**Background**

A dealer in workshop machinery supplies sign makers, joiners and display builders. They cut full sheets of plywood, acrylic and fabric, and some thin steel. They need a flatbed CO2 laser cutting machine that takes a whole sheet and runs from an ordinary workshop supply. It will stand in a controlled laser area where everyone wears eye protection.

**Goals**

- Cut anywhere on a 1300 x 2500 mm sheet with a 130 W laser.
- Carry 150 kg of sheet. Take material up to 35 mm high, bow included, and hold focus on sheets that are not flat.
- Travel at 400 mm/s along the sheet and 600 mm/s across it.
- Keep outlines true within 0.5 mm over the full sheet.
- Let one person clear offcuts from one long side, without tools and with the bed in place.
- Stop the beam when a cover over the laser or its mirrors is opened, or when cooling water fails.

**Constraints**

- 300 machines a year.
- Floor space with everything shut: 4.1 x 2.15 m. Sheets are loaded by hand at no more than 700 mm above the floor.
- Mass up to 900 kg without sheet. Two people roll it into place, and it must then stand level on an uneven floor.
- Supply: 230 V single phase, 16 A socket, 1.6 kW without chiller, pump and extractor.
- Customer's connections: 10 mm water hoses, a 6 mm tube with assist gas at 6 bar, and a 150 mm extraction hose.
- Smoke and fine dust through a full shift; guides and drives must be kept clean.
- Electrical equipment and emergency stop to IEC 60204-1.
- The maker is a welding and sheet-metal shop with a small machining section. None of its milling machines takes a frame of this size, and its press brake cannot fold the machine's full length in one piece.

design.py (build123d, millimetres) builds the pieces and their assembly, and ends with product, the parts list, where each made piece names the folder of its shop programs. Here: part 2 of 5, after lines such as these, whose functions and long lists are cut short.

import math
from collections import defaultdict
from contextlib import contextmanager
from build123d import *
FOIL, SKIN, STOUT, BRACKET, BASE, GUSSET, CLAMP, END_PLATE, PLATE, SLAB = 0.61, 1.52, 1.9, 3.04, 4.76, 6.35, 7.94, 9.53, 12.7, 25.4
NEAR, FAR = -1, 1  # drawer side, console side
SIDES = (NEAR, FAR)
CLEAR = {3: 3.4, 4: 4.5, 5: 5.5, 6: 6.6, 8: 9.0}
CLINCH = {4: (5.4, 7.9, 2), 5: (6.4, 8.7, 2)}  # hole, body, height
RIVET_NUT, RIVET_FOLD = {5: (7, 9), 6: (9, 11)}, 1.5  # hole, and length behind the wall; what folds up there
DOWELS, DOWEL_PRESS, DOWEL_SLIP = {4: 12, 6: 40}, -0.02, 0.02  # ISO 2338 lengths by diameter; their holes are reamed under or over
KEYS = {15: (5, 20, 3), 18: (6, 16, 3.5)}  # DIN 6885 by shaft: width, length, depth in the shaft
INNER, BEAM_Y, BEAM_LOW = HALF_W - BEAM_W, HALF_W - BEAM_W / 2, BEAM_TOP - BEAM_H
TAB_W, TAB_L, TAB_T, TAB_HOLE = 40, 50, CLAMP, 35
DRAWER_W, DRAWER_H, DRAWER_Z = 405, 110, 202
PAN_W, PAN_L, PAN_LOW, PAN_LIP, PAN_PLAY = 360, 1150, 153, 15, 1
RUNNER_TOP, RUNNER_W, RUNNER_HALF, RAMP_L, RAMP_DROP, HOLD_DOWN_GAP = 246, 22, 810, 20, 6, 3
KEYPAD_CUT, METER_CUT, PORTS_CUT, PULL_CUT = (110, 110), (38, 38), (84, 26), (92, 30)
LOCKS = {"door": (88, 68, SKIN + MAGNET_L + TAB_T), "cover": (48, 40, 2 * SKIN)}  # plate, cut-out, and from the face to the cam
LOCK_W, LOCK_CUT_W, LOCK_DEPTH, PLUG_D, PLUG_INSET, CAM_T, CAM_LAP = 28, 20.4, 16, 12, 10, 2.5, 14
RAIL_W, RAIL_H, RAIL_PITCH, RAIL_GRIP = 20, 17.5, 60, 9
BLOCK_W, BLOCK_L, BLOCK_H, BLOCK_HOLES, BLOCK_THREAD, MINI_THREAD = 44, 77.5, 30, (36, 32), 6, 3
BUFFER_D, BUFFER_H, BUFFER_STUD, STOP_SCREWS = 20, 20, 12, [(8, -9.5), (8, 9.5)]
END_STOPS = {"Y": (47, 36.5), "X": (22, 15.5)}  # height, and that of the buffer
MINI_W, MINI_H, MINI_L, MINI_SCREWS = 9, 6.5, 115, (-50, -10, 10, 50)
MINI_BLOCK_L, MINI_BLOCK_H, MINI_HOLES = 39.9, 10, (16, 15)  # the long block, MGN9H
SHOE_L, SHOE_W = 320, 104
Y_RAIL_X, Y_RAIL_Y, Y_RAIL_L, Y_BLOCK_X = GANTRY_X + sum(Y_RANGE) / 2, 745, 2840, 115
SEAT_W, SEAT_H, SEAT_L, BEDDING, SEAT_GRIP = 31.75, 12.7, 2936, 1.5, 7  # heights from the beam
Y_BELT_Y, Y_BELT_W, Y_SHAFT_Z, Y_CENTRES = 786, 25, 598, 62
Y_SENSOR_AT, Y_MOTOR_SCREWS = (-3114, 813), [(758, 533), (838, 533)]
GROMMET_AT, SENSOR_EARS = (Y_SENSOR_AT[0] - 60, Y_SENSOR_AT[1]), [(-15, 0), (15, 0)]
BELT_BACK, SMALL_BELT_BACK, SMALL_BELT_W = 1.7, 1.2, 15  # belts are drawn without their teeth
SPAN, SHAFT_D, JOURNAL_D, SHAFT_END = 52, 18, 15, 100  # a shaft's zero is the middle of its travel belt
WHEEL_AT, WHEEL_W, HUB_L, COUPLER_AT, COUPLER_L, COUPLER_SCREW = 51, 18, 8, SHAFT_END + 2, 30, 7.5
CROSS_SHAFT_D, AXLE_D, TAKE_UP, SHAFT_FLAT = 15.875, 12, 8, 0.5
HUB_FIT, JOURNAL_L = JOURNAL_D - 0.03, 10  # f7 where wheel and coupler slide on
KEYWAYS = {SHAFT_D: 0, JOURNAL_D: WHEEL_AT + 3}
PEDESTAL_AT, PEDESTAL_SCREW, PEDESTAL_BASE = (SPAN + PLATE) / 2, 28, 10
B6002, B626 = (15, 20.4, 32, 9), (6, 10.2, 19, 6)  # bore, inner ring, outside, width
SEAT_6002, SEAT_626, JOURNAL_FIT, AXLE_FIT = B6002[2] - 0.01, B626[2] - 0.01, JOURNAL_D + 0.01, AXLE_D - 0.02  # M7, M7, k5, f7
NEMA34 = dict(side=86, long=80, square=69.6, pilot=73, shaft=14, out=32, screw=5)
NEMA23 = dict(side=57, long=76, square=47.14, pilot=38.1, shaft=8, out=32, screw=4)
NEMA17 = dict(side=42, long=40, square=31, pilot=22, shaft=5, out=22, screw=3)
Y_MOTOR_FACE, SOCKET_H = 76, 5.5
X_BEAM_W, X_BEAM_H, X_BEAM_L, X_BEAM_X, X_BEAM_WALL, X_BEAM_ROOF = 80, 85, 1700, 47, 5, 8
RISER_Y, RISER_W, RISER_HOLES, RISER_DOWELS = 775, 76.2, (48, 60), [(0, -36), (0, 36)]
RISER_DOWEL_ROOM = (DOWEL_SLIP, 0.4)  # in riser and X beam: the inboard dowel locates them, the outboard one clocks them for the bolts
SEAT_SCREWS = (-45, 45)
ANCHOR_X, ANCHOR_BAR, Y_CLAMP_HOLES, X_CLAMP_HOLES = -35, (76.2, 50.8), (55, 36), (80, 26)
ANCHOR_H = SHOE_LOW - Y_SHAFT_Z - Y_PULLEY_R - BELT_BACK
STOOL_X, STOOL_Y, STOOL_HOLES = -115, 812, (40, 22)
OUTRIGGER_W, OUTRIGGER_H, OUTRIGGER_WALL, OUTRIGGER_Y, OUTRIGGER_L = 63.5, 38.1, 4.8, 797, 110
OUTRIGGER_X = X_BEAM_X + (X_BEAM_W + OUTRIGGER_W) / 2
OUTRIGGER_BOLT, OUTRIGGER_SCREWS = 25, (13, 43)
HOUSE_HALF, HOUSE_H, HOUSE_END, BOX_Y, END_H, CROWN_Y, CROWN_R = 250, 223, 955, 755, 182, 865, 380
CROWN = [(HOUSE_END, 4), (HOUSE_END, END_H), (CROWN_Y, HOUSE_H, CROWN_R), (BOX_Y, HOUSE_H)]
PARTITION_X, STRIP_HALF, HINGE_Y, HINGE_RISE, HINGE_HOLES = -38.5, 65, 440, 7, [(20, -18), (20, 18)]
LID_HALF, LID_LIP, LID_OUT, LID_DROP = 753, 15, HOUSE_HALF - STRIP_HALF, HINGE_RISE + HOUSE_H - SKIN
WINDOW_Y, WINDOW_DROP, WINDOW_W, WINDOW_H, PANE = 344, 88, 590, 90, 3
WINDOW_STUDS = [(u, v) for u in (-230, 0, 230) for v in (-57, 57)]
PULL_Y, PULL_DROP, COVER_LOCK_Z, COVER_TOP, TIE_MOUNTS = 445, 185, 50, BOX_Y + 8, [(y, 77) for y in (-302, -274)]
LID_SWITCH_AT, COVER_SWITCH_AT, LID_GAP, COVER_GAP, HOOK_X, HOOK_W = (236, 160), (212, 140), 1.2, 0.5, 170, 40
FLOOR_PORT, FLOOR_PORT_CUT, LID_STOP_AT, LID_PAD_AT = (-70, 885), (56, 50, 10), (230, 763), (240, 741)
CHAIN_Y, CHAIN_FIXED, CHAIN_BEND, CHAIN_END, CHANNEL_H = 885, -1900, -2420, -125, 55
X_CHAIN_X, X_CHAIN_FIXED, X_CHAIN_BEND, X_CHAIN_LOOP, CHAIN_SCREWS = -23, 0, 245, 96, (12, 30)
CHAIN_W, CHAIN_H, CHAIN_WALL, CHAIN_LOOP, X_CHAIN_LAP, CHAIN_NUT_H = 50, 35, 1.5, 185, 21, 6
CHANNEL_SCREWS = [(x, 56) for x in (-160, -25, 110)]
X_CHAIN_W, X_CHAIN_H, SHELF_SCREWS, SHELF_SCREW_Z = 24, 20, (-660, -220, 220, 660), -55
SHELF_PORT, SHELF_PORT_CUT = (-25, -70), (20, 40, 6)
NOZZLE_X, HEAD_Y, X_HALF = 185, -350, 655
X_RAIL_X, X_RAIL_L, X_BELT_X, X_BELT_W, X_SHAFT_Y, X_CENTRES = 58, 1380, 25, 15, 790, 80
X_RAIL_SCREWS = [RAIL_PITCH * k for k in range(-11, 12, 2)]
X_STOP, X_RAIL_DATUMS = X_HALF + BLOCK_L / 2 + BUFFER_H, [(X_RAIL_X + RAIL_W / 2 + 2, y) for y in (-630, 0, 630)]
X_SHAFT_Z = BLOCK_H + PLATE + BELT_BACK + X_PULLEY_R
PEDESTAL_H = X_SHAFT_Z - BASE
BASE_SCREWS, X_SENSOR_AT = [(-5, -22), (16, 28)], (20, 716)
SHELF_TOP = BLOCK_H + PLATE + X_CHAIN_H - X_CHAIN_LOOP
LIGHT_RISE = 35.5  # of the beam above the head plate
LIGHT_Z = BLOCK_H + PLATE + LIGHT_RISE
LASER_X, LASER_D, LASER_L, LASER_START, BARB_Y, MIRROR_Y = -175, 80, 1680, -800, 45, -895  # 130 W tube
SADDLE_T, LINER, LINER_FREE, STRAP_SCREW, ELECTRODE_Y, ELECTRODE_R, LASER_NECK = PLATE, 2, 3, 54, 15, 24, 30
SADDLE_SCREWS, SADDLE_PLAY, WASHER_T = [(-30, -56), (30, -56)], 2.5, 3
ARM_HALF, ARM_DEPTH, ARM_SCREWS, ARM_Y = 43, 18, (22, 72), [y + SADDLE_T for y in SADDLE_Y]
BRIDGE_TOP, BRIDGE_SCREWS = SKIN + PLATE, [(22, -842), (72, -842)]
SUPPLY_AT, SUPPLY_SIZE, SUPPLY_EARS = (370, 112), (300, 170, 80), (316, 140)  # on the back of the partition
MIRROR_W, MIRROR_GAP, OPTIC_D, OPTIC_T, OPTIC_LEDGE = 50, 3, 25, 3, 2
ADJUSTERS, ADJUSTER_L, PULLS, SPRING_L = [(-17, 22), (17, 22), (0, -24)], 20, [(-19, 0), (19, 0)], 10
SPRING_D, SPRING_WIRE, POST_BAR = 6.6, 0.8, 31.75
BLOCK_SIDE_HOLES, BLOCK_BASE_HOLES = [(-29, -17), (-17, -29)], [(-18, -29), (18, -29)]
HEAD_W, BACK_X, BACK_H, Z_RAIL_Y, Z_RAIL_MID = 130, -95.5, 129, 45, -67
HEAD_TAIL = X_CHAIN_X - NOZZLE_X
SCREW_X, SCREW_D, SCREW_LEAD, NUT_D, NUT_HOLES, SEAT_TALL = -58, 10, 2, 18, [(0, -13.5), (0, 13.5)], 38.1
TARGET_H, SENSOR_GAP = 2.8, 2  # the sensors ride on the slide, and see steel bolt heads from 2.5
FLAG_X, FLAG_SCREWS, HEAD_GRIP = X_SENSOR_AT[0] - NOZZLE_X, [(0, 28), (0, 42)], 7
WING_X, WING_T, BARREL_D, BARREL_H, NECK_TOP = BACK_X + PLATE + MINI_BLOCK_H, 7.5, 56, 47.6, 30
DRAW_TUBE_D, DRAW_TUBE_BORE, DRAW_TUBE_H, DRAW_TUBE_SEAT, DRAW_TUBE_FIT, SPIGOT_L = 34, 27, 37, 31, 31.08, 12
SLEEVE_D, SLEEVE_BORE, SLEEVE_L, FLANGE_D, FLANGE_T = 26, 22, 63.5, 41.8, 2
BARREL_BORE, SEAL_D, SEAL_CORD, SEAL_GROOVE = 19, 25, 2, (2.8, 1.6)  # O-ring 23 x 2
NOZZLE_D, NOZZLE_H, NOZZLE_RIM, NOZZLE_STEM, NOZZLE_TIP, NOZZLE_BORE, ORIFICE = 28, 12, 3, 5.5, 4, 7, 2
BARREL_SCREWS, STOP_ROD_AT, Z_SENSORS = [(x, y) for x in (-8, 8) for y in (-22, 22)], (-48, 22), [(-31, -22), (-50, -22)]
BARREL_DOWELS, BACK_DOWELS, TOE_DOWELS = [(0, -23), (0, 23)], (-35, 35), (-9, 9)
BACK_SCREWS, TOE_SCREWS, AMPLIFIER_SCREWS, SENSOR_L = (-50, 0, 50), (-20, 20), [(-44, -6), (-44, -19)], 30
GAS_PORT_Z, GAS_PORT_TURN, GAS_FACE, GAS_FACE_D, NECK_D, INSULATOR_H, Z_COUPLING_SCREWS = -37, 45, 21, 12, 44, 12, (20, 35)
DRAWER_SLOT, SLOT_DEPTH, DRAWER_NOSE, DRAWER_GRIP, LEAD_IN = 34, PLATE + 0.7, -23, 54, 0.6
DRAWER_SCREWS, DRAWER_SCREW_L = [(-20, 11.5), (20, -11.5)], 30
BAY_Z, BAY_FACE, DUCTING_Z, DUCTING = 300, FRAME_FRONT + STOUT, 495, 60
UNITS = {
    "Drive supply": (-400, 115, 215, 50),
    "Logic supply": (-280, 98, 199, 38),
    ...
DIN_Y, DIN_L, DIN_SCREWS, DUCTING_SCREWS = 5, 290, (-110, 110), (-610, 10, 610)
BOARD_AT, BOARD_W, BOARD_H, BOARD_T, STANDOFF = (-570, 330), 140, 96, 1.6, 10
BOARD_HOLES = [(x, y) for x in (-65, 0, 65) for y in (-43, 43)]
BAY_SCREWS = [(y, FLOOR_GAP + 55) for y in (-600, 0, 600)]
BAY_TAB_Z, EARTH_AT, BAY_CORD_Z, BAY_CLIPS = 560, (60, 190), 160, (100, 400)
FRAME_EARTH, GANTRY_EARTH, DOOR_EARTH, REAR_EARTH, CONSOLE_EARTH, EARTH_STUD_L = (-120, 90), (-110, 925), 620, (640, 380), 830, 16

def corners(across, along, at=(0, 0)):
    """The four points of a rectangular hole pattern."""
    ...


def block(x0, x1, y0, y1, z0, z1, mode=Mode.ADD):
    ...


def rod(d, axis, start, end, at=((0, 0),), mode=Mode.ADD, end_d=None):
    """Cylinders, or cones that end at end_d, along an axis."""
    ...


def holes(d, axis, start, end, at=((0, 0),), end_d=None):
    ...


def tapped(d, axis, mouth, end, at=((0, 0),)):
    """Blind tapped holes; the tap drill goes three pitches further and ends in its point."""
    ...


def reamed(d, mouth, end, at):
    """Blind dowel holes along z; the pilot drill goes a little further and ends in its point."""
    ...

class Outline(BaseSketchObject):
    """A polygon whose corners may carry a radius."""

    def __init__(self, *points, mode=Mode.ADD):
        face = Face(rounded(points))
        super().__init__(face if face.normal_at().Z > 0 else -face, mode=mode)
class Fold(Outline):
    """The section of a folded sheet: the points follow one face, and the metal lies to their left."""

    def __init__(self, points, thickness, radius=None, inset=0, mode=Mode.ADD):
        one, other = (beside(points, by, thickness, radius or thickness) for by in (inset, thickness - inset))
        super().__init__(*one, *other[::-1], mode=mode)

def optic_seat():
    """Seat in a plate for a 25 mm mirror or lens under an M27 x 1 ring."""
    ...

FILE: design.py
def make_drawer_pan():
    """Zero under the middle of its open front."""
    half, deep = PAN_W / 2, RUNNER_TOP - PAN_LOW
    with BuildPart() as tray:
        with BuildSketch(Plane.XZ):
            Fold([(-half - PAN_LIP, deep), (-half, deep), (-half, 0), (half, 0), (half, deep), (half + PAN_LIP, deep)], SKIN)
        extrude(amount=3 * SKIN - PAN_L)
        with BuildSketch(Plane.YZ):
            Fold([(0, 0), (PAN_L, 0), (PAN_L, deep)], SKIN)
        extrude(amount=half - 3 * SKIN, both=True)
    return tray.part


def make_drawer_front():
    with BuildPart() as front:
        with BuildSketch():
            RectangleRounded(DRAWER_W, DRAWER_H, 2)
            Rectangle(*PULL_CUT, mode=Mode.SUBTRACT)
        extrude(amount=SKIN)
    return front.part


# ======== Electrical bay

def unit_screws(name):
    y, _, high, _ = UNITS[name]
    return [(y + 10, BAY_Z + side * (high / 2 + 7)) for side in SIDES]


def make_electrical_plate():
    with BuildPart() as plate:
        with BuildSketch(Plane.YZ):
            Outline(*[(y, z, 5) for y, z in ((8 - INNER, 82), (INNER - 8, 82), (INNER - 8, BAY_TAB_Z + 18), (8 - INNER, BAY_TAB_Z + 18))])
        extrude(amount=STOUT)
        holes(CLEAR[6], "x", 0, STOUT, BAY_SCREWS + [(side * (INNER - TAB_HOLE), BAY_TAB_Z) for side in SIDES])
        holes(CLINCH[4][0], "x", 0, STOUT, [at for name in UNITS for at in unit_screws(name)])
        holes(CLINCH[4][0], "x", 0, STOUT, [(DIN_Y + y, BAY_Z) for y in DIN_SCREWS] + [(y, DUCTING_Z) for y in DUCTING_SCREWS])
        holes(4.2, "x", 0, STOUT, [(BOARD_AT[0] + y, BOARD_AT[1] + z) for y, z in BOARD_HOLES])
        holes(5, "x", 0, STOUT, [EARTH_AT])
    return plate.part


def make_interlock_board():
    """Three two-pole relays, for the water, the front lid and the guards of the tube."""
    with BuildPart() as board:
        with BuildSketch():
            Rectangle(BOARD_W, BOARD_H)
        extrude(amount=BOARD_T)
        holes(3.2, "z", 0, BOARD_T, BOARD_HOLES)
    return board.part


# ======== Belt drives: z along the shaft, y up from the face that the pedestals stand on

def pedestal_blank(crown_radius):
    foot, half = PEDESTAL_BASE - PEDESTAL_H, PEDESTAL_SCREW + 6
    with BuildPart() as blank:
        with BuildSketch():
            Outline((-half, -PEDESTAL_H), (half, -PEDESTAL_H), (half, foot), (20, foot, 3.5), (20, 20, crown_radius), (-20, 20, crown_radius), (-20, foot, 3.5), (-half, foot))
        extrude(amount=PLATE / 2, both=True)
        holes(CLEAR[5], "y", -PEDESTAL_H, foot, [(side * PEDESTAL_SCREW, 0) for side in SIDES])
    return blank.part


def make_bearing_pedestal():
    with BuildPart() as pedestal:
        add(pedestal_blank(20))
        holes(SEAT_6002, "z", PLATE / 2 - B6002[3], PLATE / 2)  # seat for a 6002 bearing
        holes(SEAT_6002, "z", PLATE / 2 - 0.5, PLATE / 2, end_d=SEAT_6002 + 1)
        holes(28, "z", -PLATE, PLATE)
    return pedestal.part


def make_y_idler_cheek():
    """The jack screw draws the axle up the slot, away from the beam."""
    with BuildPart() as cheek:
        add(pedestal_blank(5))
        with BuildSketch():
            SlotCenterToCenter(TAKE_UP, AXLE_D + 0.2, rotation=90)
        extrude(amount=PLATE, both=True, mode=Mode.SUBTRACT)
        holes(CLEAR[5], "y", 0, 20)
    return cheek.part


def make_x_idler_cheek():
    """The jack screw draws the axle along the slot, toward the gantry's end."""
    with BuildPart() as cheek:
        add(pedestal_blank(5))
        with BuildSketch():
            SlotCenterToCenter(TAKE_UP, AXLE_D + 0.2)
        extrude(amount=PLATE, both=True, mode=Mode.SUBTRACT)
        holes(CLEAR[5], "x", 0, -20)
    return cheek.part


def make_drive_shaft():
    short = -SPAN / 2 - B6002[3]
    with BuildPart() as shaft:
        rod(HUB_FIT, "z", 0, SHAFT_END)
        rod(JOURNAL_FIT, "z", short, SPAN / 2 + JOURNAL_L)  # journals for 6002 bearings
        rod(SHAFT_D, "z", -SPAN / 2, SPAN / 2)
        ends = shaft.edges().filter_by(GeomType.CIRCLE).sort_by(Axis.Z)
        chamfer([ends[0], ends[-1], *ends.filter_by(lambda e: e.radius > SHAFT_D / 2 - 0.1)], 0.5)
        for d, z in KEYWAYS.items():
            width, long, deep = KEYS[d]
            with BuildSketch(Plane.XZ.offset(d / 2)):
                with Locations((0, z)):
                    SlotOverall(long, width, rotation=90)
            extrude(amount=-deep, mode=Mode.SUBTRACT)
    return shaft.part


def make_idler_axle():
    with BuildPart() as axle:
        rod(AXLE_FIT, "z", -PEDESTAL_AT - 8, PEDESTAL_AT + 8)
        chamfer(axle.edges().filter_by(GeomType.CIRCLE), 0.5)
        holes(5, "y", -AXLE_D, AXLE_D, [(0, side * PEDESTAL_AT) for side in SIDES])
    return axle.part


def make_cross_shaft():
    """A coupler slides back onto its drive shaft, and the reduction belt is changed through the gap."""
    half = Y_BELT_Y - 2 * COUPLER_AT + SHAFT_END
    with BuildPart() as shaft:
        rod(CROSS_SHAFT_D, "z", -half, half)
    return shaft.part


def end_stop(axis):
    """Holds a buffer end-on to what travels; zero under the buffer's seat."""
    high, buffer_z = END_STOPS[axis]
    with BuildPart() as stop:
        block(0, SLAB, -SEAT_W / 2, SEAT_W / 2, 0, high)
        holes(CLEAR[5], "z", 0, high, STOP_SCREWS)
        tapped(6, "x", 0, BUFFER_STUD + 2, [(0, buffer_z)])
    return stop.part


def make_y_end_stop():
    return end_stop("Y")


def make_x_end_stop():
    return end_stop("X")


def make_y_motor_bracket():
    """Zero on the motor's face and axis; x and y as on the machine. Its slotted foot runs out under the pedestals, where a driver reaches it with the belt on."""
    face, half = Y_BELT_Y - Y_MOTOR_FACE, NEMA34["side"] / 2
    slots = [(y - face, z - Y_SHAFT_Z + Y_CENTRES) for y, z in Y_MOTOR_SCREWS]
    toe = slots[-1][0] + 9
    with BuildPart() as bracket:
        with BuildSketch():
            Fold([(-half, 0), (PEDESTAL_H, 0), (PEDESTAL_H, toe)], BASE)
        extrude(amount=half, both=True)
        holes(NEMA34["pilot"] + 0.3, "y", 0, BASE)  # NEMA 34 face
        holes(CLEAR[5], "y", 0, BASE, corners(NEMA34["square"], NEMA34["square"]))
        with BuildSketch(Plane.YZ.offset(PEDESTAL_H)):
            Outline((34, half), (34, 11, 5), (toe, 11), (toe, half))
            with Locations(*slots):
                SlotCenterToCenter(5, CLEAR[6], rotation=90)
        extrude(amount=-BASE, mode=Mode.SUBTRACT)
    return bracket.part


def make_x_idler_base():
    """Zero under the shaft, in the plane of the belt; y points outboard."""
    with BuildPart() as base:
        with BuildSketch():
            RectangleRounded(84, 76, 3)
        extrude(amount=BASE)
        holes(5, "z", 0, BASE, corners(2 * PEDESTAL_AT, 2 * PEDESTAL_SCREW))
        holes(CLEAR[5], "z", 0, BASE, BASE_SCREWS)
    return base.part


def make_x_drive_base():
    face = SPAN / 2
    with BuildPart() as base:
        add(make_x_idler_base())
        block(-42, 12, 34, X_CENTRES, 0, BASE)
        with BuildSketch(Plane.XZ.offset(-X_CENTRES)):
            Fold([(-42, 0), (face + BASE, 0), (face + BASE, X_SHAFT_Z + 32)], BASE, 5)
        extrude(amount=33, both=True)
        with BuildSketch(Plane.YZ.offset(face)):  # NEMA 23 face, slotted to tighten the belt
            with Locations((X_CENTRES, X_SHAFT_Z)):
                SlotCenterToCenter(3, NEMA23["pilot"] + 0.3)
                with Locations(*corners(NEMA23["square"], NEMA23["square"])):
                    SlotCenterToCenter(3, 4.8)
        extrude(amount=BASE, mode=Mode.SUBTRACT)
    return base.part


def belt_channel(belt_width, pattern):
    with BuildSketch() as channel:
        RectangleRounded(pattern[0] + 36, belt_width + 0.6, 4)
    return channel.sketch


def belt_clamp(belt_width, pattern):
    """The belt's two ends lie in the channel, their teeth in its cross grooves, which run from end to end."""
    teeth = pattern[0] // 5 + 5
    with BuildPart() as clamp:
        with BuildSketch():
            RectangleRounded(5 * teeth + 1, pattern[1] + 12, 3)
        extrude(amount=-CLAMP)
        extrude(belt_channel(belt_width, pattern), amount=-BELT_BACK, mode=Mode.SUBTRACT)
        with BuildSketch(Plane.XY.offset(-BELT_BACK)):
            with GridLocations(5, 0, teeth, 1):  # HTD 5M pitch
                RectangleRounded(3.4, belt_width + 0.4, 1.3)
        extrude(amount=-2.1, mode=Mode.SUBTRACT)
    return clamp.part


def make_y_belt_clamp():
    with BuildPart() as clamp:
        add(belt_clamp(Y_BELT_W, Y_CLAMP_HOLES))
        holes(5, "z", -CLAMP, 0, corners(*Y_CLAMP_HOLES))
    return clamp.part


def make_x_belt_clamp():
    with BuildPart() as clamp:
        add(belt_clamp(X_BELT_W, X_CLAMP_HOLES))
        holes(CLEAR[4], "z", -CLAMP, 0, corners(*X_CLAMP_HOLES))
    return clamp.part


# ======== Gantry frame

def make_belt_anchor():
    with BuildPart() as anchor:
        with BuildSketch():
            Rectangle(*ANCHOR_BAR)
        extrude(amount=ANCHOR_H)
        holes(CLEAR[5], "z", 0, ANCHOR_H, corners(*Y_CLAMP_HOLES))
    return anchor.part


def make_gantry_shoe():
    """Zero in its middle, y outboard; turned over, it serves the other side."""
    with BuildPart() as shoe:
        Box(SHOE_L, SHOE_W, PLATE)
        for end in SIDES:
            holes(CLEAR[5], "z", -PLATE, PLATE, corners(*BLOCK_HOLES, (end * Y_BLOCK_X, Y_RAIL_Y - BEAM_Y)))
            tapped(5, "x", end * SHOE_L / 2, end * (SHOE_L / 2 - 11), [(y, 0) for y in SEAT_SCREWS])
        holes(CLEAR[5], "z", -PLATE, PLATE, corners(*Y_CLAMP_HOLES, (ANCHOR_X, Y_BELT_Y - BEAM_Y)))
        holes(6, "z", -PLATE, PLATE, corners(*RISER_HOLES, (X_BEAM_X, RISER_Y - BEAM_Y)))
        holes(6 + DOWEL_PRESS, "z", -PLATE, PLATE, [(X_BEAM_X + x, RISER_Y - BEAM_Y + y) for x, y in RISER_DOWELS])
        holes(6, "z", -PLATE, PLATE, [(STOOL_X + side * STOOL_HOLES[0] / 2, STOOL_Y - STOOL_HOLES[1] - BEAM_Y) for side in SIDES])
    return shoe.part


def make_beam_riser():
    """Zero under its middle, y outboard; turned round, it serves the other side."""
    with BuildPart() as riser:
        with BuildSketch():
            Rectangle(RISER_W, 96)
        extrude(amount=SLAB)
        holes(CLEAR[6], "z", 0, SLAB, corners(*RISER_HOLES))
        for at, room in zip(RISER_DOWELS, RISER_DOWEL_ROOM):
            holes(6 + room, "z", 0, SLAB, [at])
    return riser.part


def x_beam_section():
    """Outline and void of the extrusion, as (x, z) from the middle of its top."""
    w, void = X_BEAM_W / 2, X_BEAM_W / 2 - X_BEAM_WALL
    outline = [(-w + 1, 0), (-w, -1), (-w, 1 - X_BEAM_H), (-w + 1, -X_BEAM_H), (w - 1, -X_BEAM_H), (w, 1 - X_BEAM_H), (w, -1), (w - 1, 0)]
    return outline, [(-void, -X_BEAM_ROOF), (-void, X_BEAM_WALL - X_BEAM_H), (void, X_BEAM_WALL - X_BEAM_H), (void, -X_BEAM_ROOF)]


def make_x_beam():
    outline, void = x_beam_section()
    bolts = [at for side in SIDES for at in corners(*RISER_HOLES, (0, side * RISER_Y))]
    with BuildPart() as beam:
        with BuildSketch(Plane.XZ):
            Outline(*outline)
            Outline(*void, mode=Mode.SUBTRACT)
        extrude(amount=X_BEAM_L / 2, both=True)
        holes(CLEAR[6], "z", -X_BEAM_H, -X_BEAM_H / 2, bolts)
        holes(11, "z", -X_BEAM_ROOF, 0, bolts)  # the driver reaches the bolts through these
        for (x, y), room in zip(RISER_DOWELS, RISER_DOWEL_ROOM):
            holes(6 + room, "z", -X_BEAM_H, -X_BEAM_H / 2, [(x, side * (RISER_Y + y)) for side in SIDES])
        holes(4 + DOWEL_PRESS, "z", -X_BEAM_ROOF, 0, [(x - X_BEAM_X, y) for x, y in X_RAIL_DATUMS])
        holes(5, "z", -X_BEAM_H, -X_BEAM_H / 2, [(x - X_BEAM_X, y) for x in ARM_SCREWS for y in ARM_Y])
        holes(5, "z", -X_BEAM_ROOF, 0, [(x - X_BEAM_X, y) for x, y in BRIDGE_SCREWS])
        holes(5, "z", -X_BEAM_ROOF, 0, [(X_RAIL_X - X_BEAM_X, y) for y in X_RAIL_SCREWS])
        holes(5, "z", -X_BEAM_ROOF, 0, [(X_RAIL_X - X_BEAM_X + x, side * (X_STOP + y)) for side in SIDES for y, x in STOP_SCREWS])
        holes(CLEAR[6], "z", -X_BEAM_ROOF, 0, [(X_BELT_X - X_BEAM_X + PEDESTAL_AT, side * X_SHAFT_Y + way * PEDESTAL_SCREW) for side in SIDES for way in SIDES])
        holes(5, "z", -X_BEAM_ROOF, 0, [(X_BELT_X - X_BEAM_X + x, side * (X_SHAFT_Y + y)) for side in SIDES for x, y in BASE_SCREWS])
        holes(4, "z", -X_BEAM_ROOF, 0, [(X_SENSOR_AT[0] - X_BEAM_X, X_SENSOR_AT[1] + y) for y, _ in SENSOR_EARS])
        holes(5, "x", 0, X_BEAM_W, [(side * OUTRIGGER_Y + way * OUTRIGGER_BOLT, -OUTRIGGER_H / 2) for side in SIDES for way in SIDES])
        holes(4, "x", 0, -X_BEAM_W, [(y, SHELF_SCREW_Z) for y in SHELF_SCREWS])
    return beam.part


def make_outrigger():
    """The short open tube in front of the X beam that carries an end box."""
    bolts = [(side * OUTRIGGER_BOLT, 0) for side in SIDES]
    with BuildPart() as tube:
        with BuildSketch(Plane.XZ):
            Rectangle(OUTRIGGER_W, OUTRIGGER_H)
            Rectangle(OUTRIGGER_W - 2 * OUTRIGGER_WALL, OUTRIGGER_H - 2 * OUTRIGGER_WALL, mode=Mode.SUBTRACT)
        extrude(amount=OUTRIGGER_L / 2, both=True)
        holes(CLEAR[5], "x", 0, -OUTRIGGER_W, bolts)
        holes(11, "x", 0, OUTRIGGER_W, bolts)
        holes(5, "z", 0, OUTRIGGER_H, [(0, side * y) for side in SIDES for y in OUTRIGGER_SCREWS])
    return tube.part


def make_housing_stool():
    high = SLAB + X_BEAM_H
    with BuildPart() as stool:
        with BuildSketch(Plane.YZ):
            Fold([(-40, 0), (BRACKET / 2, 0), (BRACKET / 2, high - BRACKET), (40, high - BRACKET)], BRACKET)
        extrude(amount=35, both=True)
        holes(CLEAR[6], "z", 0, BRACKET, [(side * STOOL_HOLES[0] / 2, -STOOL_HOLES[1]) for side in SIDES])
        holes(CLINCH[5][0], "z", high - BRACKET, high, [(side * STOOL_HOLES[0] / 2, STOOL_HOLES[1]) for side in SIDES])
    return stool.part


def make_chain_shelf():
    """Carries the X chain and the gas hose; zero on the X beam's rear face, at the level of the deck."""
    with BuildPart() as shelf:
        with BuildSketch(Plane.XZ):
            Fold([(0, SHELF_SCREW_Z - 12), (0, SHELF_TOP), (-48, SHELF_TOP)], STOUT)
        extrude(amount=700, both=True)
        holes(CLEAR[4], "x", -STOUT, 0, [(y, SHELF_SCREW_Z) for y in SHELF_SCREWS])
        with BuildSketch(Plane.XY.offset(SHELF_TOP)):
            with Locations((SHELF_PORT[0] - X_BEAM_X + X_BEAM_W / 2, SHELF_PORT[1])):
                RectangleRounded(*SHELF_PORT_CUT)
        extrude(amount=-STOUT, mode=Mode.SUBTRACT)
        holes(CLEAR[4], "z", SHELF_TOP - STOUT, SHELF_TOP, [(X_CHAIN_X - X_BEAM_X + X_BEAM_W / 2, X_CHAIN_FIXED + y) for y in CHAIN_SCREWS])
    return shelf.part


# ======== Gantry housing

def make_tube_trough():
    """Floor of the tube's compartment and the partition in front of it."""
    top = HOUSE_H - 2 * SKIN
    with BuildPart() as trough:
        with BuildSketch(Plane.XZ):
            Fold([(-233, 20), (-233, 0), (PARTITION_X, 0), (PARTITION_X, top), (PARTITION_X + 25, top)], SKIN)
        extrude(amount=BOX_Y, both=True)
        with BuildSketch():
            with Locations(*[(LASER_X, y) for y in ARM_Y]):  # the tube's arms pass without touching
                RectangleRounded(2 * ARM_HALF + 6, PLATE + 6, 2)
            with Locations((PARTITION_X - 55, SUPPLY_AT[0])):  # air for the tube supply's fan
                with GridLocations(0, 12, 1, 21):
                    SlotOverall(44, 5)
        extrude(amount=SKIN, mode=Mode.SUBTRACT)
        holes(5, "x", PARTITION_X - SKIN, PARTITION_X, corners(*SUPPLY_EARS, SUPPLY_AT))
    return trough.part


def hinge_screws(edge):
    return [(edge * (STRIP_HALF - x), side * HINGE_Y + y) for side in SIDES for x, y in HINGE_HOLES]


def make_top_strip():
    half = STRIP_HALF - 1
    with BuildPart() as strip:
        with BuildSketch(Plane.XZ):
            Fold([(half, -24), (half, 0), (-half, 0), (-half, -24)], SKIN)
        extrude(amount=BOX_Y, both=True)
        for edge, d in zip(SIDES, (CLINCH[4][0], CLEAR[4])):
            holes(d, "z", -SKIN, 0, hinge_screws(edge))
    return strip.part


def mirror_places():
    """The two mirrors in the near end box; in their own frame the light comes along +y and leaves along -z."""
    return [Plane((LASER_X, MIRROR_Y, LIGHT_Z), x_dir=(0, 0, -1), z_dir=(-1, 0, 0)).location,
            Plane((NOZZLE_X, MIRROR_Y, LIGHT_Z), x_dir=(0, 0, -1), z_dir=(0, -1, 0)).location]


def end_box(side):
    flat = HOUSE_HALF - 3 * SKIN
    with BuildPart() as box:
        with BuildSketch(Plane.XZ.offset(-HOUSE_END)):
            Fold([(-HOUSE_HALF, HOUSE_H), (-HOUSE_HALF, 0), (HOUSE_HALF, 0), (HOUSE_HALF, HOUSE_H)], SKIN)
        extrude(amount=HOUSE_END - BOX_Y - 3 * SKIN)
        with BuildSketch(Plane.YZ):
            Outline((HOUSE_END + 11, END_H - 11 * (HOUSE_H - END_H) / (HOUSE_END - CROWN_Y)), (HOUSE_END + 11, HOUSE_H + 9), (BOX_Y, HOUSE_H + 9),
                    (BOX_Y, HOUSE_H), (CROWN_Y, HOUSE_H, CROWN_R + SKIN))
        extrude(amount=HOUSE_HALF, both=True, mode=Mode.SUBTRACT)
        with BuildSketch(Plane.XY.offset(8)):  # returns beside the lids
            Fold([(HOUSE_HALF - 26, BOX_Y), (HOUSE_HALF, BOX_Y), (HOUSE_HALF, BOX_Y + 20)], SKIN)
            mirror(about=Plane.YZ)
        extrude(amount=HOUSE_H - 12)
        block(-flat, flat, BOX_Y, BOX_Y + 20, 0, SKIN)
        with BuildSketch():
            with Locations(FLOOR_PORT):
                RectangleRounded(*FLOOR_PORT_CUT)
            with Locations((39, BOX_Y)):  # the X drive or its idler stands in this notch
                RectangleRounded(140, 310 if side == FAR else 160, 5)
            if side == FAR:
                with Locations((X_BELT_X + SHAFT_END - 15, X_SHAFT_Y)):
                    RectangleRounded(40, 22, 4)
        extrude(amount=SKIN, mode=Mode.SUBTRACT)
        holes(CLEAR[5], "z", 0, SKIN, housing_screws())
        holes(CLINCH[4][0], "z", 0, SKIN, [(x, CHAIN_Y + y) for x, y in CHANNEL_SCREWS])
        if side == FAR:
            holes(CLEAR[6], "y", BOX_Y, BOX_Y + SKIN, [(edge * LID_SWITCH_AT[0], LID_SWITCH_AT[1]) for edge in SIDES])
            holes(5, "z", 0, SKIN, [GANTRY_EARTH])
        else:
            mirror(about=Plane.XZ, mode=Mode.REPLACE)
            holes(CLEAR[5], "z", 0, SKIN, BRIDGE_SCREWS)
            holes(10, "z", 0, SKIN, post_screws())
    return box.part


def housing_screws():
    return [(OUTRIGGER_X, OUTRIGGER_Y + y) for y in OUTRIGGER_SCREWS] + [(STOOL_X + side * STOOL_HOLES[0] / 2, STOOL_Y + STOOL_HOLES[1]) for side in SIDES]


def bridge_screws():
    return BRIDGE_SCREWS + [(x, -y) for x, y in housing_screws()]


def post_screws():
    return [tuple((place * Pos(0, *at)).position)[:2] for place in mirror_places() for at in BLOCK_SIDE_HOLES]


def make_near_end_box():
    return end_box(NEAR)


def make_far_end_box():
    return end_box(FAR)


def make_lid_stop():
    """Welded under an end box; the shut lid lands on its rubber pad."""
    with BuildPart() as stop:
        with BuildSketch():
            RectangleRounded(30, 60, 3)
        extrude(amount=-BRACKET)
    return stop.part


def make_switch_pad():
    """Tapped M5 x 0.5 for the sensor of a lid or an end cover."""
    with BuildPart() as pad:
        with BuildSketch():
            RectangleRounded(20, 30, 3)
        extrude(amount=GUSSET)
        holes(5, "z", 0, GUSSET)
    return pad.part


def make_end_frame():
    """The white rim round an end cover, with slots for its hooks and an eye that keeps its lock from being lifted."""
    half, slope = HOUSE_HALF - 30, Vector(CROWN_Y - HOUSE_END, HOUSE_H - END_H).normalized()
    brow, square = Vector(HOUSE_END, END_H) + slope * 12, Vector(slope.Y, -slope.X)
    with BuildPart() as frame:
        with BuildSketch(Plane.YZ):
            Fold(CROWN, SKIN)
        extrude(amount=HOUSE_HALF - SKIN, both=True)
        with BuildSketch(Plane.XZ.offset(-HOUSE_END)):
            Outline((-half, 30), (-58, 30), (-58, COVER_LOCK_Z + 38, 5), (58, COVER_LOCK_Z + 38, 5), (58, 30), (half, 30), (half, END_H - 15), (-half, END_H - 15))
            with Locations((0, COVER_LOCK_Z - 0.9)):
                RectangleRounded(84, LOCKS["cover"][1] + 2, 2)
        extrude(amount=SKIN, mode=Mode.SUBTRACT)
        with BuildSketch(Plane.YZ):
            Outline((BOX_Y + 25, END_H), *[tuple(brow + square * reach)[:2] for reach in (-5, 45)], (BOX_Y + 25, HOUSE_H + 5))
        extrude(amount=half, both=True, mode=Mode.SUBTRACT)
        for x in (-HOOK_X, HOOK_X):
            block(x - HOOK_W / 2 - 0.5, x + HOOK_W / 2 + 0.5, COVER_TOP - 4, COVER_TOP + 0.8, HOUSE_H - SKIN, HOUSE_H, Mode.SUBTRACT)
    return frame.part


def make_end_cover():
    """It hangs by two hooks at its top edge, and stays there when it is unlocked."""
    top, half, cut = HOUSE_H + 0.3, HOUSE_HALF - 18, LOCKS["cover"][1]
    with BuildPart() as cover:
        with BuildSketch(Plane.YZ):
            Fold([(COVER_TOP, top - 12), (COVER_TOP, top), (CROWN_Y, top, CROWN_R), (HOUSE_END, END_H + top - HOUSE_H), (HOUSE_END, 18)], SKIN)
        extrude(amount=half, both=True)
        for x0, x1 in ((-half, -HOOK_X - HOOK_W / 2), (HOOK_W / 2 - HOOK_X, HOOK_X - HOOK_W / 2), (HOOK_X + HOOK_W / 2, half)):
            block(x0, x1, BOX_Y, COVER_TOP + 2 * SKIN, top - 12, top + SKIN, Mode.SUBTRACT)
        block(-LOCK_CUT_W / 2, LOCK_CUT_W / 2, HOUSE_END, HOUSE_END + SKIN, COVER_LOCK_Z - cut / 2, COVER_LOCK_Z + cut / 2, Mode.SUBTRACT)
    return cover.part


def chain_channel(side):
    """Hangs under an end box and takes the moving end of a Y chain; zero above the chain's middle."""
    inner, outer = -29, 45
    with BuildPart() as channel:
        with BuildSketch(Plane.YZ.offset(-176)):
            Fold([(inner, 0), (inner, -CHANNEL_H), (outer, -CHANNEL_H), (outer, -STOUT), (outer + 20, -STOUT)], STOUT)
        extrude(amount=311 - 3 * STOUT)
        with BuildSketch(Plane.XZ.offset(-inner - 3 * STOUT)):
            Fold([(0, -CHANNEL_H), (135, -CHANNEL_H), (135, 0)], STOUT)
        extrude(amount=inner - outer + 6 * STOUT)
        holes(CLINCH[4][0], "z", -CHANNEL_H, STOUT - CHANNEL_H, [(CHAIN_END - x, 0) for x in CHAIN_SCREWS])
        holes(CLEAR[4], "z", -STOUT, 0, CHANNEL_SCREWS)
        holes(CLEAR[6], "x", 135 - STOUT, 135, [(outer - 20, -CHANNEL_H / 2)])  # for a cable tie
        if side == NEAR:
            mirror(about=Plane.XZ, mode=Mode.REPLACE)
    return channel.part


def make_near_chain_channel():
    return chain_channel(NEAR)


def make_far_chain_channel():
    return chain_channel(FAR)


def make_tube_lid():
    """Drawn shut, with its zero on the hinges' axis."""
    top, relief, lip = -HINGE_RISE, 3 * SKIN, LID_OUT - LID_LIP
    with BuildPart() as lid:
        with BuildSketch(Plane.XZ):
            Fold([(lip, -LID_DROP), (LID_OUT, -LID_DROP), (LID_OUT, top), (1, top), (1, top - LID_LIP)], SKIN)
        extrude(amount=LID_HALF - relief, both=True)
        with BuildSketch(Plane.XY.offset(top - 2 * relief)):
            Fold([(lip, -LID_HALF), (LID_OUT, -LID_HALF), (LID_OUT, LID_HALF), (lip, LID_HALF)], SKIN)
        extrude(amount=3 * relief - LID_DROP - top)
        with BuildSketch(Plane.YZ.offset(1 + relief)):
            Fold([(LID_HALF, top - LID_LIP), (LID_HALF, top), (-LID_HALF, top), (-LID_HALF, top - LID_LIP)], SKIN)
        extrude(amount=lip - relief - 3)
        holes(CLEAR[4], "z", top - SKIN, top, [(x, side * HINGE_Y + y) for side in SIDES for x, y in HINGE_HOLES])
    return lid.part


def make_front_lid():
    with BuildPart() as lid:
        add(make_tube_lid())
        with BuildSketch(Plane.YZ.offset(LID_OUT)):
            with Locations(*[(side * WINDOW_Y, -WINDOW_DROP) for side in SIDES]):
                RectangleRounded(WINDOW_W, WINDOW_H, 4)
                with Locations(*WINDOW_STUDS):
                    Circle(1.5)
            with Locations(*[(side * PULL_Y, -PULL_DROP) for side in SIDES]):
                Rectangle(*PULL_CUT)
        extrude(amount=-SKIN, mode=Mode.SUBTRACT)
    return lid.part


def make_window():
    with BuildPart() as pane:
        with BuildSketch():
            RectangleRounded(WINDOW_W + 50, WINDOW_H + 44, 4)
        extrude(amount=PANE)
        holes(4.5, "z", 0, PANE, WINDOW_STUDS)
    return pane.part


def make_window_frame():
    with BuildPart() as frame:
        with BuildSketch():
            RectangleRounded(WINDOW_W + 64, WINDOW_H + 52, 3)
            RectangleRounded(WINDOW_W, WINDOW_H, 4, mode=Mode.SUBTRACT)
        extrude(amount=SKIN)
        holes(CLEAR[3], "z", 0, SKIN, WINDOW_STUDS)
    return frame.part


# ======== Tube mounts and mirrors

def make_tube_arm():
    """Reaches from under the X beam up through the trough, and carries a saddle; drawn in x and z of the gantry."""
    top, low, tip, head = -X_BEAM_H, -X_BEAM_H - ARM_DEPTH, ARM_SCREWS[1] + 12, LIGHT_Z + SADDLE_SCREWS[0][1] + 9
    with BuildPart() as arm:
        with BuildSketch(Plane.XZ):
            Outline((tip, top), (-45, top, 10), (LASER_X + ARM_HALF, -10, 10), (LASER_X + ARM_HALF, head, 3), (LASER_X - ARM_HALF, head, 3),
                    (LASER_X - ARM_HALF, -10, 10), (-100, low, 20), (tip, low, 3))
        extrude(amount=PLATE / 2, both=True)
        holes(CLEAR[5], "z", low, top, [(x, 0) for x in ARM_SCREWS])
        holes(6, "y", -PLATE, PLATE, [(LASER_X + x, LIGHT_Z + z) for x, z in SADDLE_SCREWS])
    return arm.part

def make_tube_saddle():
    """Zero on the tube's axis; it is clamped to its arm through oversize holes, which let the tube be raised and aimed."""
    floor, seat = SADDLE_SCREWS[0][1] - 15, LASER_D / 2 + LINER
    with BuildPart() as saddle:
        with BuildSketch():
            Outline((-46, floor, 4), (46, floor, 4), (60, -18), (60, 0), (-60, 0), (-60, -18))
            Circle(seat, mode=Mode.SUBTRACT)
        extrude(amount=SADDLE_T / 2, both=True)
        holes(6 + 2 * SADDLE_PLAY, "z", -SADDLE_T, SADDLE_T, SADDLE_SCREWS)
        tapped(4, "y", 0, -9, [(side * STRAP_SCREW, 0) for side in SIDES])
    return saddle.part


def make_tube_strap():
    seat = LASER_D / 2 + LINER
    with BuildPart() as strap:
        with BuildSketch():
            Outline((-60, 0), (60, 0), (60, 6), (seat + 4, 6, 4), (seat + 4, seat + 4, seat - 7), (-seat - 4, seat + 4, seat - 7), (-seat - 4, 6, 4), (-60, 6))
            Circle(seat, mode=Mode.SUBTRACT)
        extrude(amount=SADDLE_T / 2, both=True)
        holes(CLEAR[4], "y", 0, 6, [(side * STRAP_SCREW, 0) for side in SIDES])
    return strap.part


def mirror_slant():
    """The block's slanted face: zero where the mirror's axis meets it, z toward the mirror."""
    return Rot(-45, 0, 0) * Pos(0, 0, -MIRROR_GAP - OPTIC_LEDGE)


def make_mirror_block():
    """Zero where the light meets the mirror."""
    cut, low = (MIRROR_GAP + OPTIC_LEDGE) * math.sqrt(2), -LIGHT_RISE
    with BuildPart() as prism:
        with BuildSketch(Plane.YZ):
            Outline((low, low), (26 - cut, low), (26 - cut, -26), (-26, 26 - cut), (low, 26 - cut))
        extrude(amount=MIRROR_W / 2, both=True)
        holes(20, "y", low, 20)
        holes(20, "z", low, 20)
        holes(CLEAR[4], "x", -MIRROR_W, MIRROR_W, BLOCK_SIDE_HOLES)
        tapped(4, "z", low, low + 9, BLOCK_BASE_HOLES)
        with Locations(mirror_slant()):
            tapped(4, "z", 0, -11, PULLS)
    return prism.part


def make_mirror_plate():
    with BuildPart() as plate:
        with BuildSketch():
            RectangleRounded(MIRROR_W, 60, 4)
        extrude(amount=PLATE)
        optic_seat()
        holes(5, "z", 0, PLATE, ADJUSTERS)
        holes(CLEAR[4], "z", 0, PLATE, PULLS)
    return plate.part


def make_optic_ring():
    high = PLATE - OPTIC_LEDGE - OPTIC_T - 0.2
    with BuildPart() as ring:
        rod(OPTIC_D, "z", 0, 2.5)
        rod(27, "z", 2.5, high)  # M27 x 1
        holes(20, "z", 0, high)
        holes(1.5, "z", 0, high, [(-11.25, 0), (11.25, 0)])  # for a pin spanner
    return ring.part


def make_mirror_spring():
    with BuildPart() as spring:
        rod(SPRING_D, "z", 0, SPRING_L)
        holes(SPRING_D - 2 * SPRING_WIRE, "z", 0, SPRING_L)
    return spring.part


def make_mirror_post():
    """In the frame of its mirror block, which lies on its side."""
    with BuildPart() as post:
        with BuildSketch(Plane.YZ.offset(MIRROR_W / 2)):
            with Locations((-23, -23)):
                Rectangle(POST_BAR, POST_BAR)
        extrude(amount=LIGHT_Z - BRIDGE_TOP - MIRROR_W / 2)
        tapped(4, "x", LIGHT_Z - BRIDGE_TOP, LIGHT_Z - BRIDGE_TOP - 10, BLOCK_SIDE_HOLES)
        tapped(4, "x", MIRROR_W / 2, MIRROR_W / 2 + 12, BLOCK_SIDE_HOLES)
    return post.part


def make_mirror_bridge():
    """Carries both mirror posts, and is bolted to the X beam's end, the outrigger and the stool; the X idler stands in its notch."""
    half, back, front, notch = 182, -782, -928, -832
    with BuildPart() as bridge:
        with BuildSketch():
            Outline((-half, front, 5), (half, front, 5), (half, back, 5), (80, back, 3), (80, notch, 5), (-30, notch, 5), (-30, back, 3), (-half, back, 5))
            with Locations((FLOOR_PORT[0], -FLOOR_PORT[1])):
                RectangleRounded(*[size + 4 for size in FLOOR_PORT_CUT], mode=Mode.SUBTRACT)
        extrude(amount=PLATE)
        holes(CLEAR[5], "z", 0, PLATE, bridge_screws())
        holes(CLEAR[4], "z", 0, PLATE, post_screws())
    return bridge.part



def make_head_plate():
    half, tail = HEAD_W / 2, HEAD_TAIL - X_CHAIN_W / 2
    edge = [(34, 45, 4), (-72, 45, 6), (-72, half, 4), (-182, half, 4), (-182, 22, 6), (tail, 22, 4)]
    rail = corners(*BLOCK_HOLES[::-1], (X_RAIL_X - NOZZLE_X, 0))
    with BuildPart() as plate:
        with BuildSketch():
            Outline(*edge, *[(x, -y, r) for x, y, r in edge[::-1]])
        extrude(amount=PLATE)
        holes(DRAW_TUBE_D + 2, "z", 0, PLATE)
        holes(FLANGE_D + 0.2, "z", PLATE - FLANGE_T, PLATE)
        holes(16, "z", 0, PLATE, [(SCREW_X, 0)])
        holes(SEAT_626, "z", 0, B626[3], [(SCREW_X, 0)])  # seat for a 626 bearing
        holes(SEAT_626 + 1, "z", 0, 0.5, [(SCREW_X, 0)], end_d=SEAT_626)
        holes(CLEAR[5], "z", 0, PLATE, rail + [(BACK_X + PLATE / 2, y) for y in BACK_SCREWS])
        holes(10, "z", HEAD_GRIP, PLATE, rail)
        holes(4, "z", 0, PLATE, [(FLAG_X + x, y) for x, y in FLAG_SCREWS])
        holes(4, "z", 0, PLATE, corners(*X_CLAMP_HOLES[::-1], (X_BELT_X - NOZZLE_X, 0)))
        holes(4, "z", 0, PLATE, [(HEAD_TAIL, y - X_CHAIN_LAP) for y in CHAIN_SCREWS])
        holes(CLEAR[4], "z", 0, PLATE, BLOCK_BASE_HOLES)
        holes(CLEAR[3], "z", 0, PLATE, corners(NEMA17["square"], NEMA17["square"], (SCREW_X, 0)))
        holes(4, "z", 0, PLATE, Z_SENSORS[:1])
        holes(4 + DOWEL_SLIP, "z", 0, PLATE, [(BACK_X + PLATE / 2, y) for y in BACK_DOWELS])
    return plate.part


def make_home_flag():
    """Steel under the aluminium head plate, for the home sensor to see."""
    with BuildPart() as flag:
        with BuildSketch():
            with Locations((0, HEAD_W / 2)):
                RectangleRounded(18, 45, 2, align=(Align.CENTER, Align.MAX))
        extrude(amount=-STOUT)
        holes(CLEAR[4], "z", -STOUT, 0, FLAG_SCREWS)
    return flag.part


def make_head_back_plate():
    with BuildPart() as plate:
        block(0, PLATE, -HEAD_W / 2, HEAD_W / 2, -BACK_H, 0)
        tapped(3, "x", PLATE, PLATE - 8, [(side * Z_RAIL_Y, Z_RAIL_MID + z) for side in SIDES for z in MINI_SCREWS])
        tapped(5, "z", 0, -10, [(PLATE / 2, y) for y in BACK_SCREWS])
        tapped(5, "z", -BACK_H, 10 - BACK_H, [(PLATE / 2, y) for y in TOE_SCREWS])
        reamed(4 + DOWEL_PRESS, 0, -8, [(PLATE / 2, y) for y in BACK_DOWELS])
        reamed(4 + DOWEL_PRESS, -BACK_H, 8 - BACK_H, [(PLATE / 2, y) for y in TOE_DOWELS])
    return plate.part


def make_head_toe():
    """Carries the ball screw's lower bearing; zero on its top, under the nozzle's axis."""
    with BuildPart() as toe:
        with BuildSketch():
            Outline((BACK_X, -30), (-40, -30, 5), (-40, 30, 5), (BACK_X, 30))
        extrude(amount=-PLATE)
        holes(16, "z", -PLATE, 0, [(SCREW_X, 0)])
        holes(SEAT_626, "z", -B626[3], 0, [(SCREW_X, 0)])  # seat for a 626 bearing
        holes(SEAT_626 + 1, "z", 0, -0.5, [(SCREW_X, 0)], end_d=SEAT_626)
        holes(CLEAR[5], "z", -PLATE, 0, [(BACK_X + PLATE / 2, y) for y in TOE_SCREWS])
        holes(10, "z", -PLATE, -HEAD_GRIP, [(BACK_X + PLATE / 2, y) for y in TOE_SCREWS])
        holes(4 + DOWEL_SLIP, "z", -PLATE, 0, [(BACK_X + PLATE / 2, y) for y in TOE_DOWELS])
        holes(4, "z", -PLATE, 0, Z_SENSORS[1:])
    return toe.part


def make_z_motor_seat():
    with BuildPart() as seat:
        with BuildSketch():
            RectangleRounded(NEMA17["side"], NEMA17["side"], 4)
        extrude(amount=SEAT_TALL)
        holes(NEMA17["pilot"] + 0.1, "z", 0, SEAT_TALL)  # NEMA 17 face
        holes(CLEAR[3], "z", 0, SEAT_TALL, corners(NEMA17["square"], NEMA17["square"]))
        holes(9, "y", 0, -NEMA17["side"], [(0, z - PLATE) for z in Z_COUPLING_SCREWS])  # the key reaches the coupling through these
    return seat.part


def make_z_carriage():
    """Zero on its top, on the nozzle's axis."""
    r, front = BARREL_D / 2, WING_X + WING_T
    with BuildPart() as carriage:
        with BuildSketch():
            Outline((WING_X, -57), (front, -57), (front, -r, 4), (r, -r, r), (r, r, r), (front, r, 4), (front, 57), (WING_X, 57))
        extrude(amount=-SLAB)
        holes(DRAW_TUBE_SEAT, "z", -SLAB, 0)
        holes(DRAW_TUBE_SEAT + 1, "z", 0, -0.5, end_d=DRAW_TUBE_SEAT)
        holes(NUT_D + 0.1, "z", -SLAB, 0, [(SCREW_X, 0)])
        tapped(4, "z", 0, -9, [(SCREW_X + x, y) for x, y in NUT_HOLES])
        holes(5, "z", -SLAB, 0, Z_SENSORS)  # M5 x 0.5
        holes(4, "z", -SLAB, 0, DRAWER_SCREWS)
        holes(4 + DOWEL_SLIP, "z", -SLAB, 0, BARREL_DOWELS)
        holes(CLEAR[4], "z", -SLAB, 0, BARREL_SCREWS)
        holes(CLEAR[5], "z", -SLAB, 0, [STOP_ROD_AT])
        holes(CLEAR[3], "x", WING_X, front, [at for side in SIDES for at in corners(*MINI_HOLES[::-1], (side * Z_RAIL_Y, -SLAB / 2))])
        tapped(3, "y", -r, 7 - r, AMPLIFIER_SCREWS)
    return carriage.part


def make_draw_tube():
    with BuildPart() as tube:
        rod(DRAW_TUBE_D, "z", 0, DRAW_TUBE_H)
        rod(DRAW_TUBE_FIT, "z", 1 - SPIGOT_L, 0)  # pressed into the carriage
        rod(DRAW_TUBE_FIT, "z", 1 - SPIGOT_L, -SPIGOT_L, end_d=DRAW_TUBE_SEAT - 0.8)
        holes(DRAW_TUBE_BORE, "z", -SPIGOT_L, DRAW_TUBE_H)
    return tube.part


def make_beam_sleeve():
    """Hangs by its flange under the mirror block; the draw tube slides over it."""
    with BuildPart() as sleeve:
        rod(FLANGE_D, "z", -FLANGE_T, 0)
        rod(SLEEVE_D, "z", -SLEEVE_L, -FLANGE_T)
        holes(SLEEVE_BORE, "z", -SLEEVE_L, 0)
        chamfer(sleeve.edges().filter_by(GeomType.CIRCLE).group_by(Axis.Z)[0].sort_by(SortBy.RADIUS)[-1], 0.5)
    return sleeve.part


def drawer_nose(play=0.0):
    """Its two corners differ, so that a drawer that is upside down stops 9 short of home."""
    half = DRAWER_SLOT / 2 - play
    return [(DRAWER_NOSE + play, half, 7 - play), (DRAWER_NOSE + play, -half, half)]


def drawer_pocket():
    with BuildSketch() as pocket:
        Outline(*drawer_nose(), (BARREL_D, -DRAWER_SLOT / 2, 7), (BARREL_D, DRAWER_SLOT / 2, 7))
    return pocket.sketch


def make_lens_barrel():
    """Zero on its top. The drawer goes in from the front with room to pass over the O-ring; two thumb screws then press it down on the floor."""
    with BuildPart() as barrel:
        rod(BARREL_D, "z", 3 - NECK_TOP, 0)
        rod(BARREL_D, "z", 3 - NECK_TOP, -NECK_TOP, end_d=BARREL_D - 6)
        rod(NECK_D, "z", -BARREL_H, -NECK_TOP)
        holes(BARREL_BORE, "z", -BARREL_H, 0)
        holes(20, "z", -BARREL_H, 6 - BARREL_H)  # M20 x 1 for the insulator
        extrude(drawer_pocket(), amount=-SLOT_DEPTH, mode=Mode.SUBTRACT)
        with BuildSketch(Plane.XY.offset(-SLOT_DEPTH)):
            Circle((SEAL_D + SEAL_GROOVE[0]) / 2)
            Circle((SEAL_D - SEAL_GROOVE[0]) / 2, mode=Mode.SUBTRACT)
        extrude(amount=-SEAL_GROOVE[1], mode=Mode.SUBTRACT)
        reamed(4 + DOWEL_PRESS, 0, -8, BARREL_DOWELS)
        tapped(4, "z", 0, -11, BARREL_SCREWS)
        with Locations(Rot(0, 0, GAS_PORT_TURN)):
            holes(5, "x", 0, BARREL_D, [(0, GAS_PORT_Z)])  # M5 gas port
            holes(GAS_FACE_D, "x", GAS_FACE, BARREL_D, [(0, GAS_PORT_Z)])  # spot face for the elbow's gasket
    return barrel.part


def make_lens_drawer():
    play = 0.05
    grip = [(34, DRAWER_SLOT / 2 - play, 2), (34, 9, 4), (DRAWER_GRIP - 4, 9, 4), (DRAWER_GRIP - 4, 15, 1), (DRAWER_GRIP, 15, 2)]
    with BuildPart() as drawer:
        with BuildSketch():
            Outline(*drawer_nose(play), *[(x, -y, r) for x, y, r in grip], *grip[::-1])
        extrude(amount=PLATE)
        optic_seat()
        chamfer(drawer.faces().sort_by(Axis.Z)[0].edges(), LEAD_IN)
    return drawer.part


def make_nozzle():
    with BuildPart() as nozzle:
        rod(11, "z", 1.5, NOZZLE_STEM)  # M11 x 0.75
        rod(9.6, "z", 0, 1.5)
        rod(NOZZLE_D, "z", -NOZZLE_RIM, 0)
        rod(NOZZLE_D, "z", -NOZZLE_RIM, -NOZZLE_H, end_d=NOZZLE_TIP)
        holes(NOZZLE_BORE, "z", 4.5 - NOZZLE_H, NOZZLE_STEM)
        holes(NOZZLE_BORE, "z", 4.5 - NOZZLE_H, 3 - NOZZLE_H, end_d=ORIFICE)
        holes(ORIFICE, "z", -NOZZLE_H, 0)
    return nozzle.part


# ======== Standard parts

def hexagon(across_flats, start, end, mode=Mode.ADD):
    with BuildSketch(Plane.XY.offset(start)) as outline:
        RegularPolygon(across_flats / 2, 6, major_radius=False)
    extrude(outline.sketch, amount=end - start, mode=mode)


def make_cap_screw(d, length):
    head, key = {3: (5.5, 2.5), 4: (7, 3), 5: (8.5, 4), 6: (10, 5), 8: (13, 6)}[d]
    with BuildPart() as screw:
        rod(d, "z", -length, 0)
        rod(head, "z", 0, d)
        hexagon(key, 0.45 * d, d, Mode.SUBTRACT)
    return screw.part


def make_button_screw(d, length):
    with BuildPart() as screw:
        rod(d, "z", -length, 0)
        rod(1.9 * d, "z", 0, 0.2 * d)
        rod(1.9 * d, "z", 0.2 * d, 0.55 * d, end_d=0.9 * d)
        hexagon({3: 2, 4: 2.5, 5: 3, 6: 4}[d], 0.2 * d, d, Mode.SUBTRACT)
    return screw.part


def make_set_screw(d, length):
    with BuildPart() as screw:
        rod(d, "z", 0.5 - length, 0)
        rod(d, "z", 0.5 - length, -length, end_d=d - 0.9)
        hexagon(d / 2, -2.3, 0, Mode.SUBTRACT)
    return screw.part


def make_dowel(d):
    with BuildPart() as pin:
        rod(d, "z", 0, DOWELS[d])
        chamfer(pin.edges().filter_by(GeomType.CIRCLE), 0.4)
    return pin.part


def make_hex_bolt():
    with BuildPart() as bolt:
        rod(4, "z", -8, 0)
        hexagon(7, 0, TARGET_H)
    return bolt.part


def make_key(shaft_d):
    width, long, _ = KEYS[shaft_d]
    with BuildPart() as key:
        with BuildSketch():
            SlotOverall(long, width)
        extrude(amount=width)
    return key.part


def make_thumb_screw(d, length):
    with BuildPart() as screw:
        rod(d, "z", 0.6 - length, 0)
        rod(d, "z", 0.6 - length, -length, end_d=d - 1.2)
        rod(10, "z", 0, 6)
    return screw.part


def make_nut(d, across_flats, high):
    with BuildPart() as nut:
        hexagon(across_flats, 0, high)
        holes(d, "z", 0, high)
    return nut.part


def make_clinch_nut(d):
    shank, body, high = CLINCH[d]
    with BuildPart() as nut:
        rod(shank, "z", -0.9, 0)
        rod(body, "z", 0, high)
        holes(d, "z", -0.9, high)
    return nut.part


def make_rivet_nut(d, wall):
    """Flush type, without the bulge that setting raises behind the wall."""
    body, long = RIVET_NUT[d]
    with BuildPart() as nut:
        rod(body, "z", -wall - long, 0)
        holes(d, "z", -wall - long, 0)
        holes(d + 0.6, "z", -wall - RIVET_FOLD, 0)
    return nut.part


def make_bush(bore, d, length):
    """Studs, standoffs, rods, bearing rings and optics."""
    with BuildPart() as bush:
        rod(d, "z", 0, length)
        if bore:
            holes(bore, "z", 0, length)
    return bush.part


# ======== Bought guides and drives

def rail_section(width, height, play=0.0):
    w, waist = width / 2 + play, 0.37 * width + play
    half = [(w, 0), (w, 0.35 * height + play), (waist, 0.48 * height + play), (waist, 0.62 * height - play), (w, 0.75 * height - play), (w, height + play)]
    return [*half, *[(-y, z) for y, z in half[::-1]]]


def make_rail(length):
    count = (length - 20) // (2 * RAIL_PITCH)
    at = [(RAIL_PITCH * k, 0) for k in range(-count, count + 1)]
    with BuildPart() as rail:
        with BuildSketch(Plane.YZ):
            Outline(*rail_section(RAIL_W, RAIL_H))
        extrude(amount=length / 2, both=True)
        holes(6.2, "z", 0, RAIL_H, at)
        holes(9.5, "z", RAIL_GRIP, RAIL_H, at)
    return rail.part


def make_rail_block():
    with BuildPart() as runner:
        block(-25.25, 25.25, -BLOCK_W / 2, BLOCK_W / 2, 4.6, BLOCK_H)
        block(-BLOCK_L / 2, BLOCK_L / 2, 0.5 - BLOCK_W / 2, BLOCK_W / 2 - 0.5, 4.6, BLOCK_H - 1)  # end caps and wipers
        with BuildSketch(Plane.YZ):
            Outline(*rail_section(RAIL_W, RAIL_H, 0.02))
        extrude(amount=BLOCK_L, both=True, mode=Mode.SUBTRACT)
        holes(5, "z", BLOCK_H - BLOCK_THREAD, BLOCK_H, corners(*BLOCK_HOLES))
    return runner.part


def make_z_rail():
    at = [(x, 0) for x in range(-50, 51, 20)]
    with BuildPart() as rail:
        with BuildSketch(Plane.YZ):
            Outline(*rail_section(MINI_W, MINI_H))
        extrude(amount=MINI_L / 2, both=True)
        holes(3.5, "z", 0, MINI_H, at)
        holes(6, "z", 3, MINI_H, at)
    return rail.part


def make_z_block():
    with BuildPart() as runner:
        block(-MINI_BLOCK_L / 2, MINI_BLOCK_L / 2, -10, 10, 2, MINI_BLOCK_H)
        with BuildSketch(Plane.YZ):
            Outline(*rail_section(MINI_W, MINI_H, 0.02))
        extrude(amount=MINI_BLOCK_L, both=True, mode=Mode.SUBTRACT)
        holes(3, "z", MINI_BLOCK_H - MINI_THREAD, MINI_BLOCK_H, corners(*MINI_HOLES))
    return runner.part


def make_buffer():
    with BuildPart() as buffer:
        rod(BUFFER_D, "z", 0, BUFFER_H)
        rod(6, "z", -BUFFER_STUD, 0)
    return buffer.part


def make_stator(motor):
    half, long = motor["side"] / 2, motor["long"]
    with BuildPart() as stator:
        for start, end, corner in ((0, 0.12, 0.1), (0.12, 0.88, 0.3), (0.88, 1, 0.1)):
            with BuildSketch(Plane.XY.offset(-start * long)):
                RectangleRounded(2 * half, 2 * half, corner * half)
            extrude(amount=(start - end) * long)
        rod(motor["pilot"], "z", 0, 1.6)
        block(-13, 13, -6, 6, -long - SOCKET_H, -long)  # four-pole socket, with its key
        block(-2, 2, 6, 8, -long - SOCKET_H, -long)
        holes(motor["shaft"] + 0.06, "z", 6 - long, 1.6)
        holes(half + 0.2, "z", 9.95 - long, -9.95)
        holes(motor["screw"], "z", -2 * motor["screw"], 0, corners(motor["square"], motor["square"]))
    return stator.part


def make_rotor(motor):
    with BuildPart() as rotor:
        rod(motor["shaft"], "z", 7 - motor["long"], motor["out"])
        rod(motor["side"] / 2, "z", 10 - motor["long"], -10)
        block(-5, 5, motor["shaft"] / 2 - SHAFT_FLAT, motor["shaft"], 6, motor["out"], Mode.SUBTRACT)
    return rotor.part


def toothed(teeth, radius, width, flanged=True):
    groove = 1.9 * radius / teeth
    with BuildPart() as rim:
        with BuildSketch():
            Circle(radius)
            with PolarLocations(radius - 0.35 * groove, teeth, start_angle=180 / teeth):
                Circle(groove, mode=Mode.SUBTRACT)
        extrude(amount=width / 2, both=True)
        for side in SIDES if flanged else ():
            rod(2 * radius + 4, "z", side * width / 2, side * (width / 2 + 1))
    return rim.part


def hub_screw(width):
    """How far a pulley's set screw lies from the middle of its belt."""
    return width / 2 + 1 + HUB_L / 2
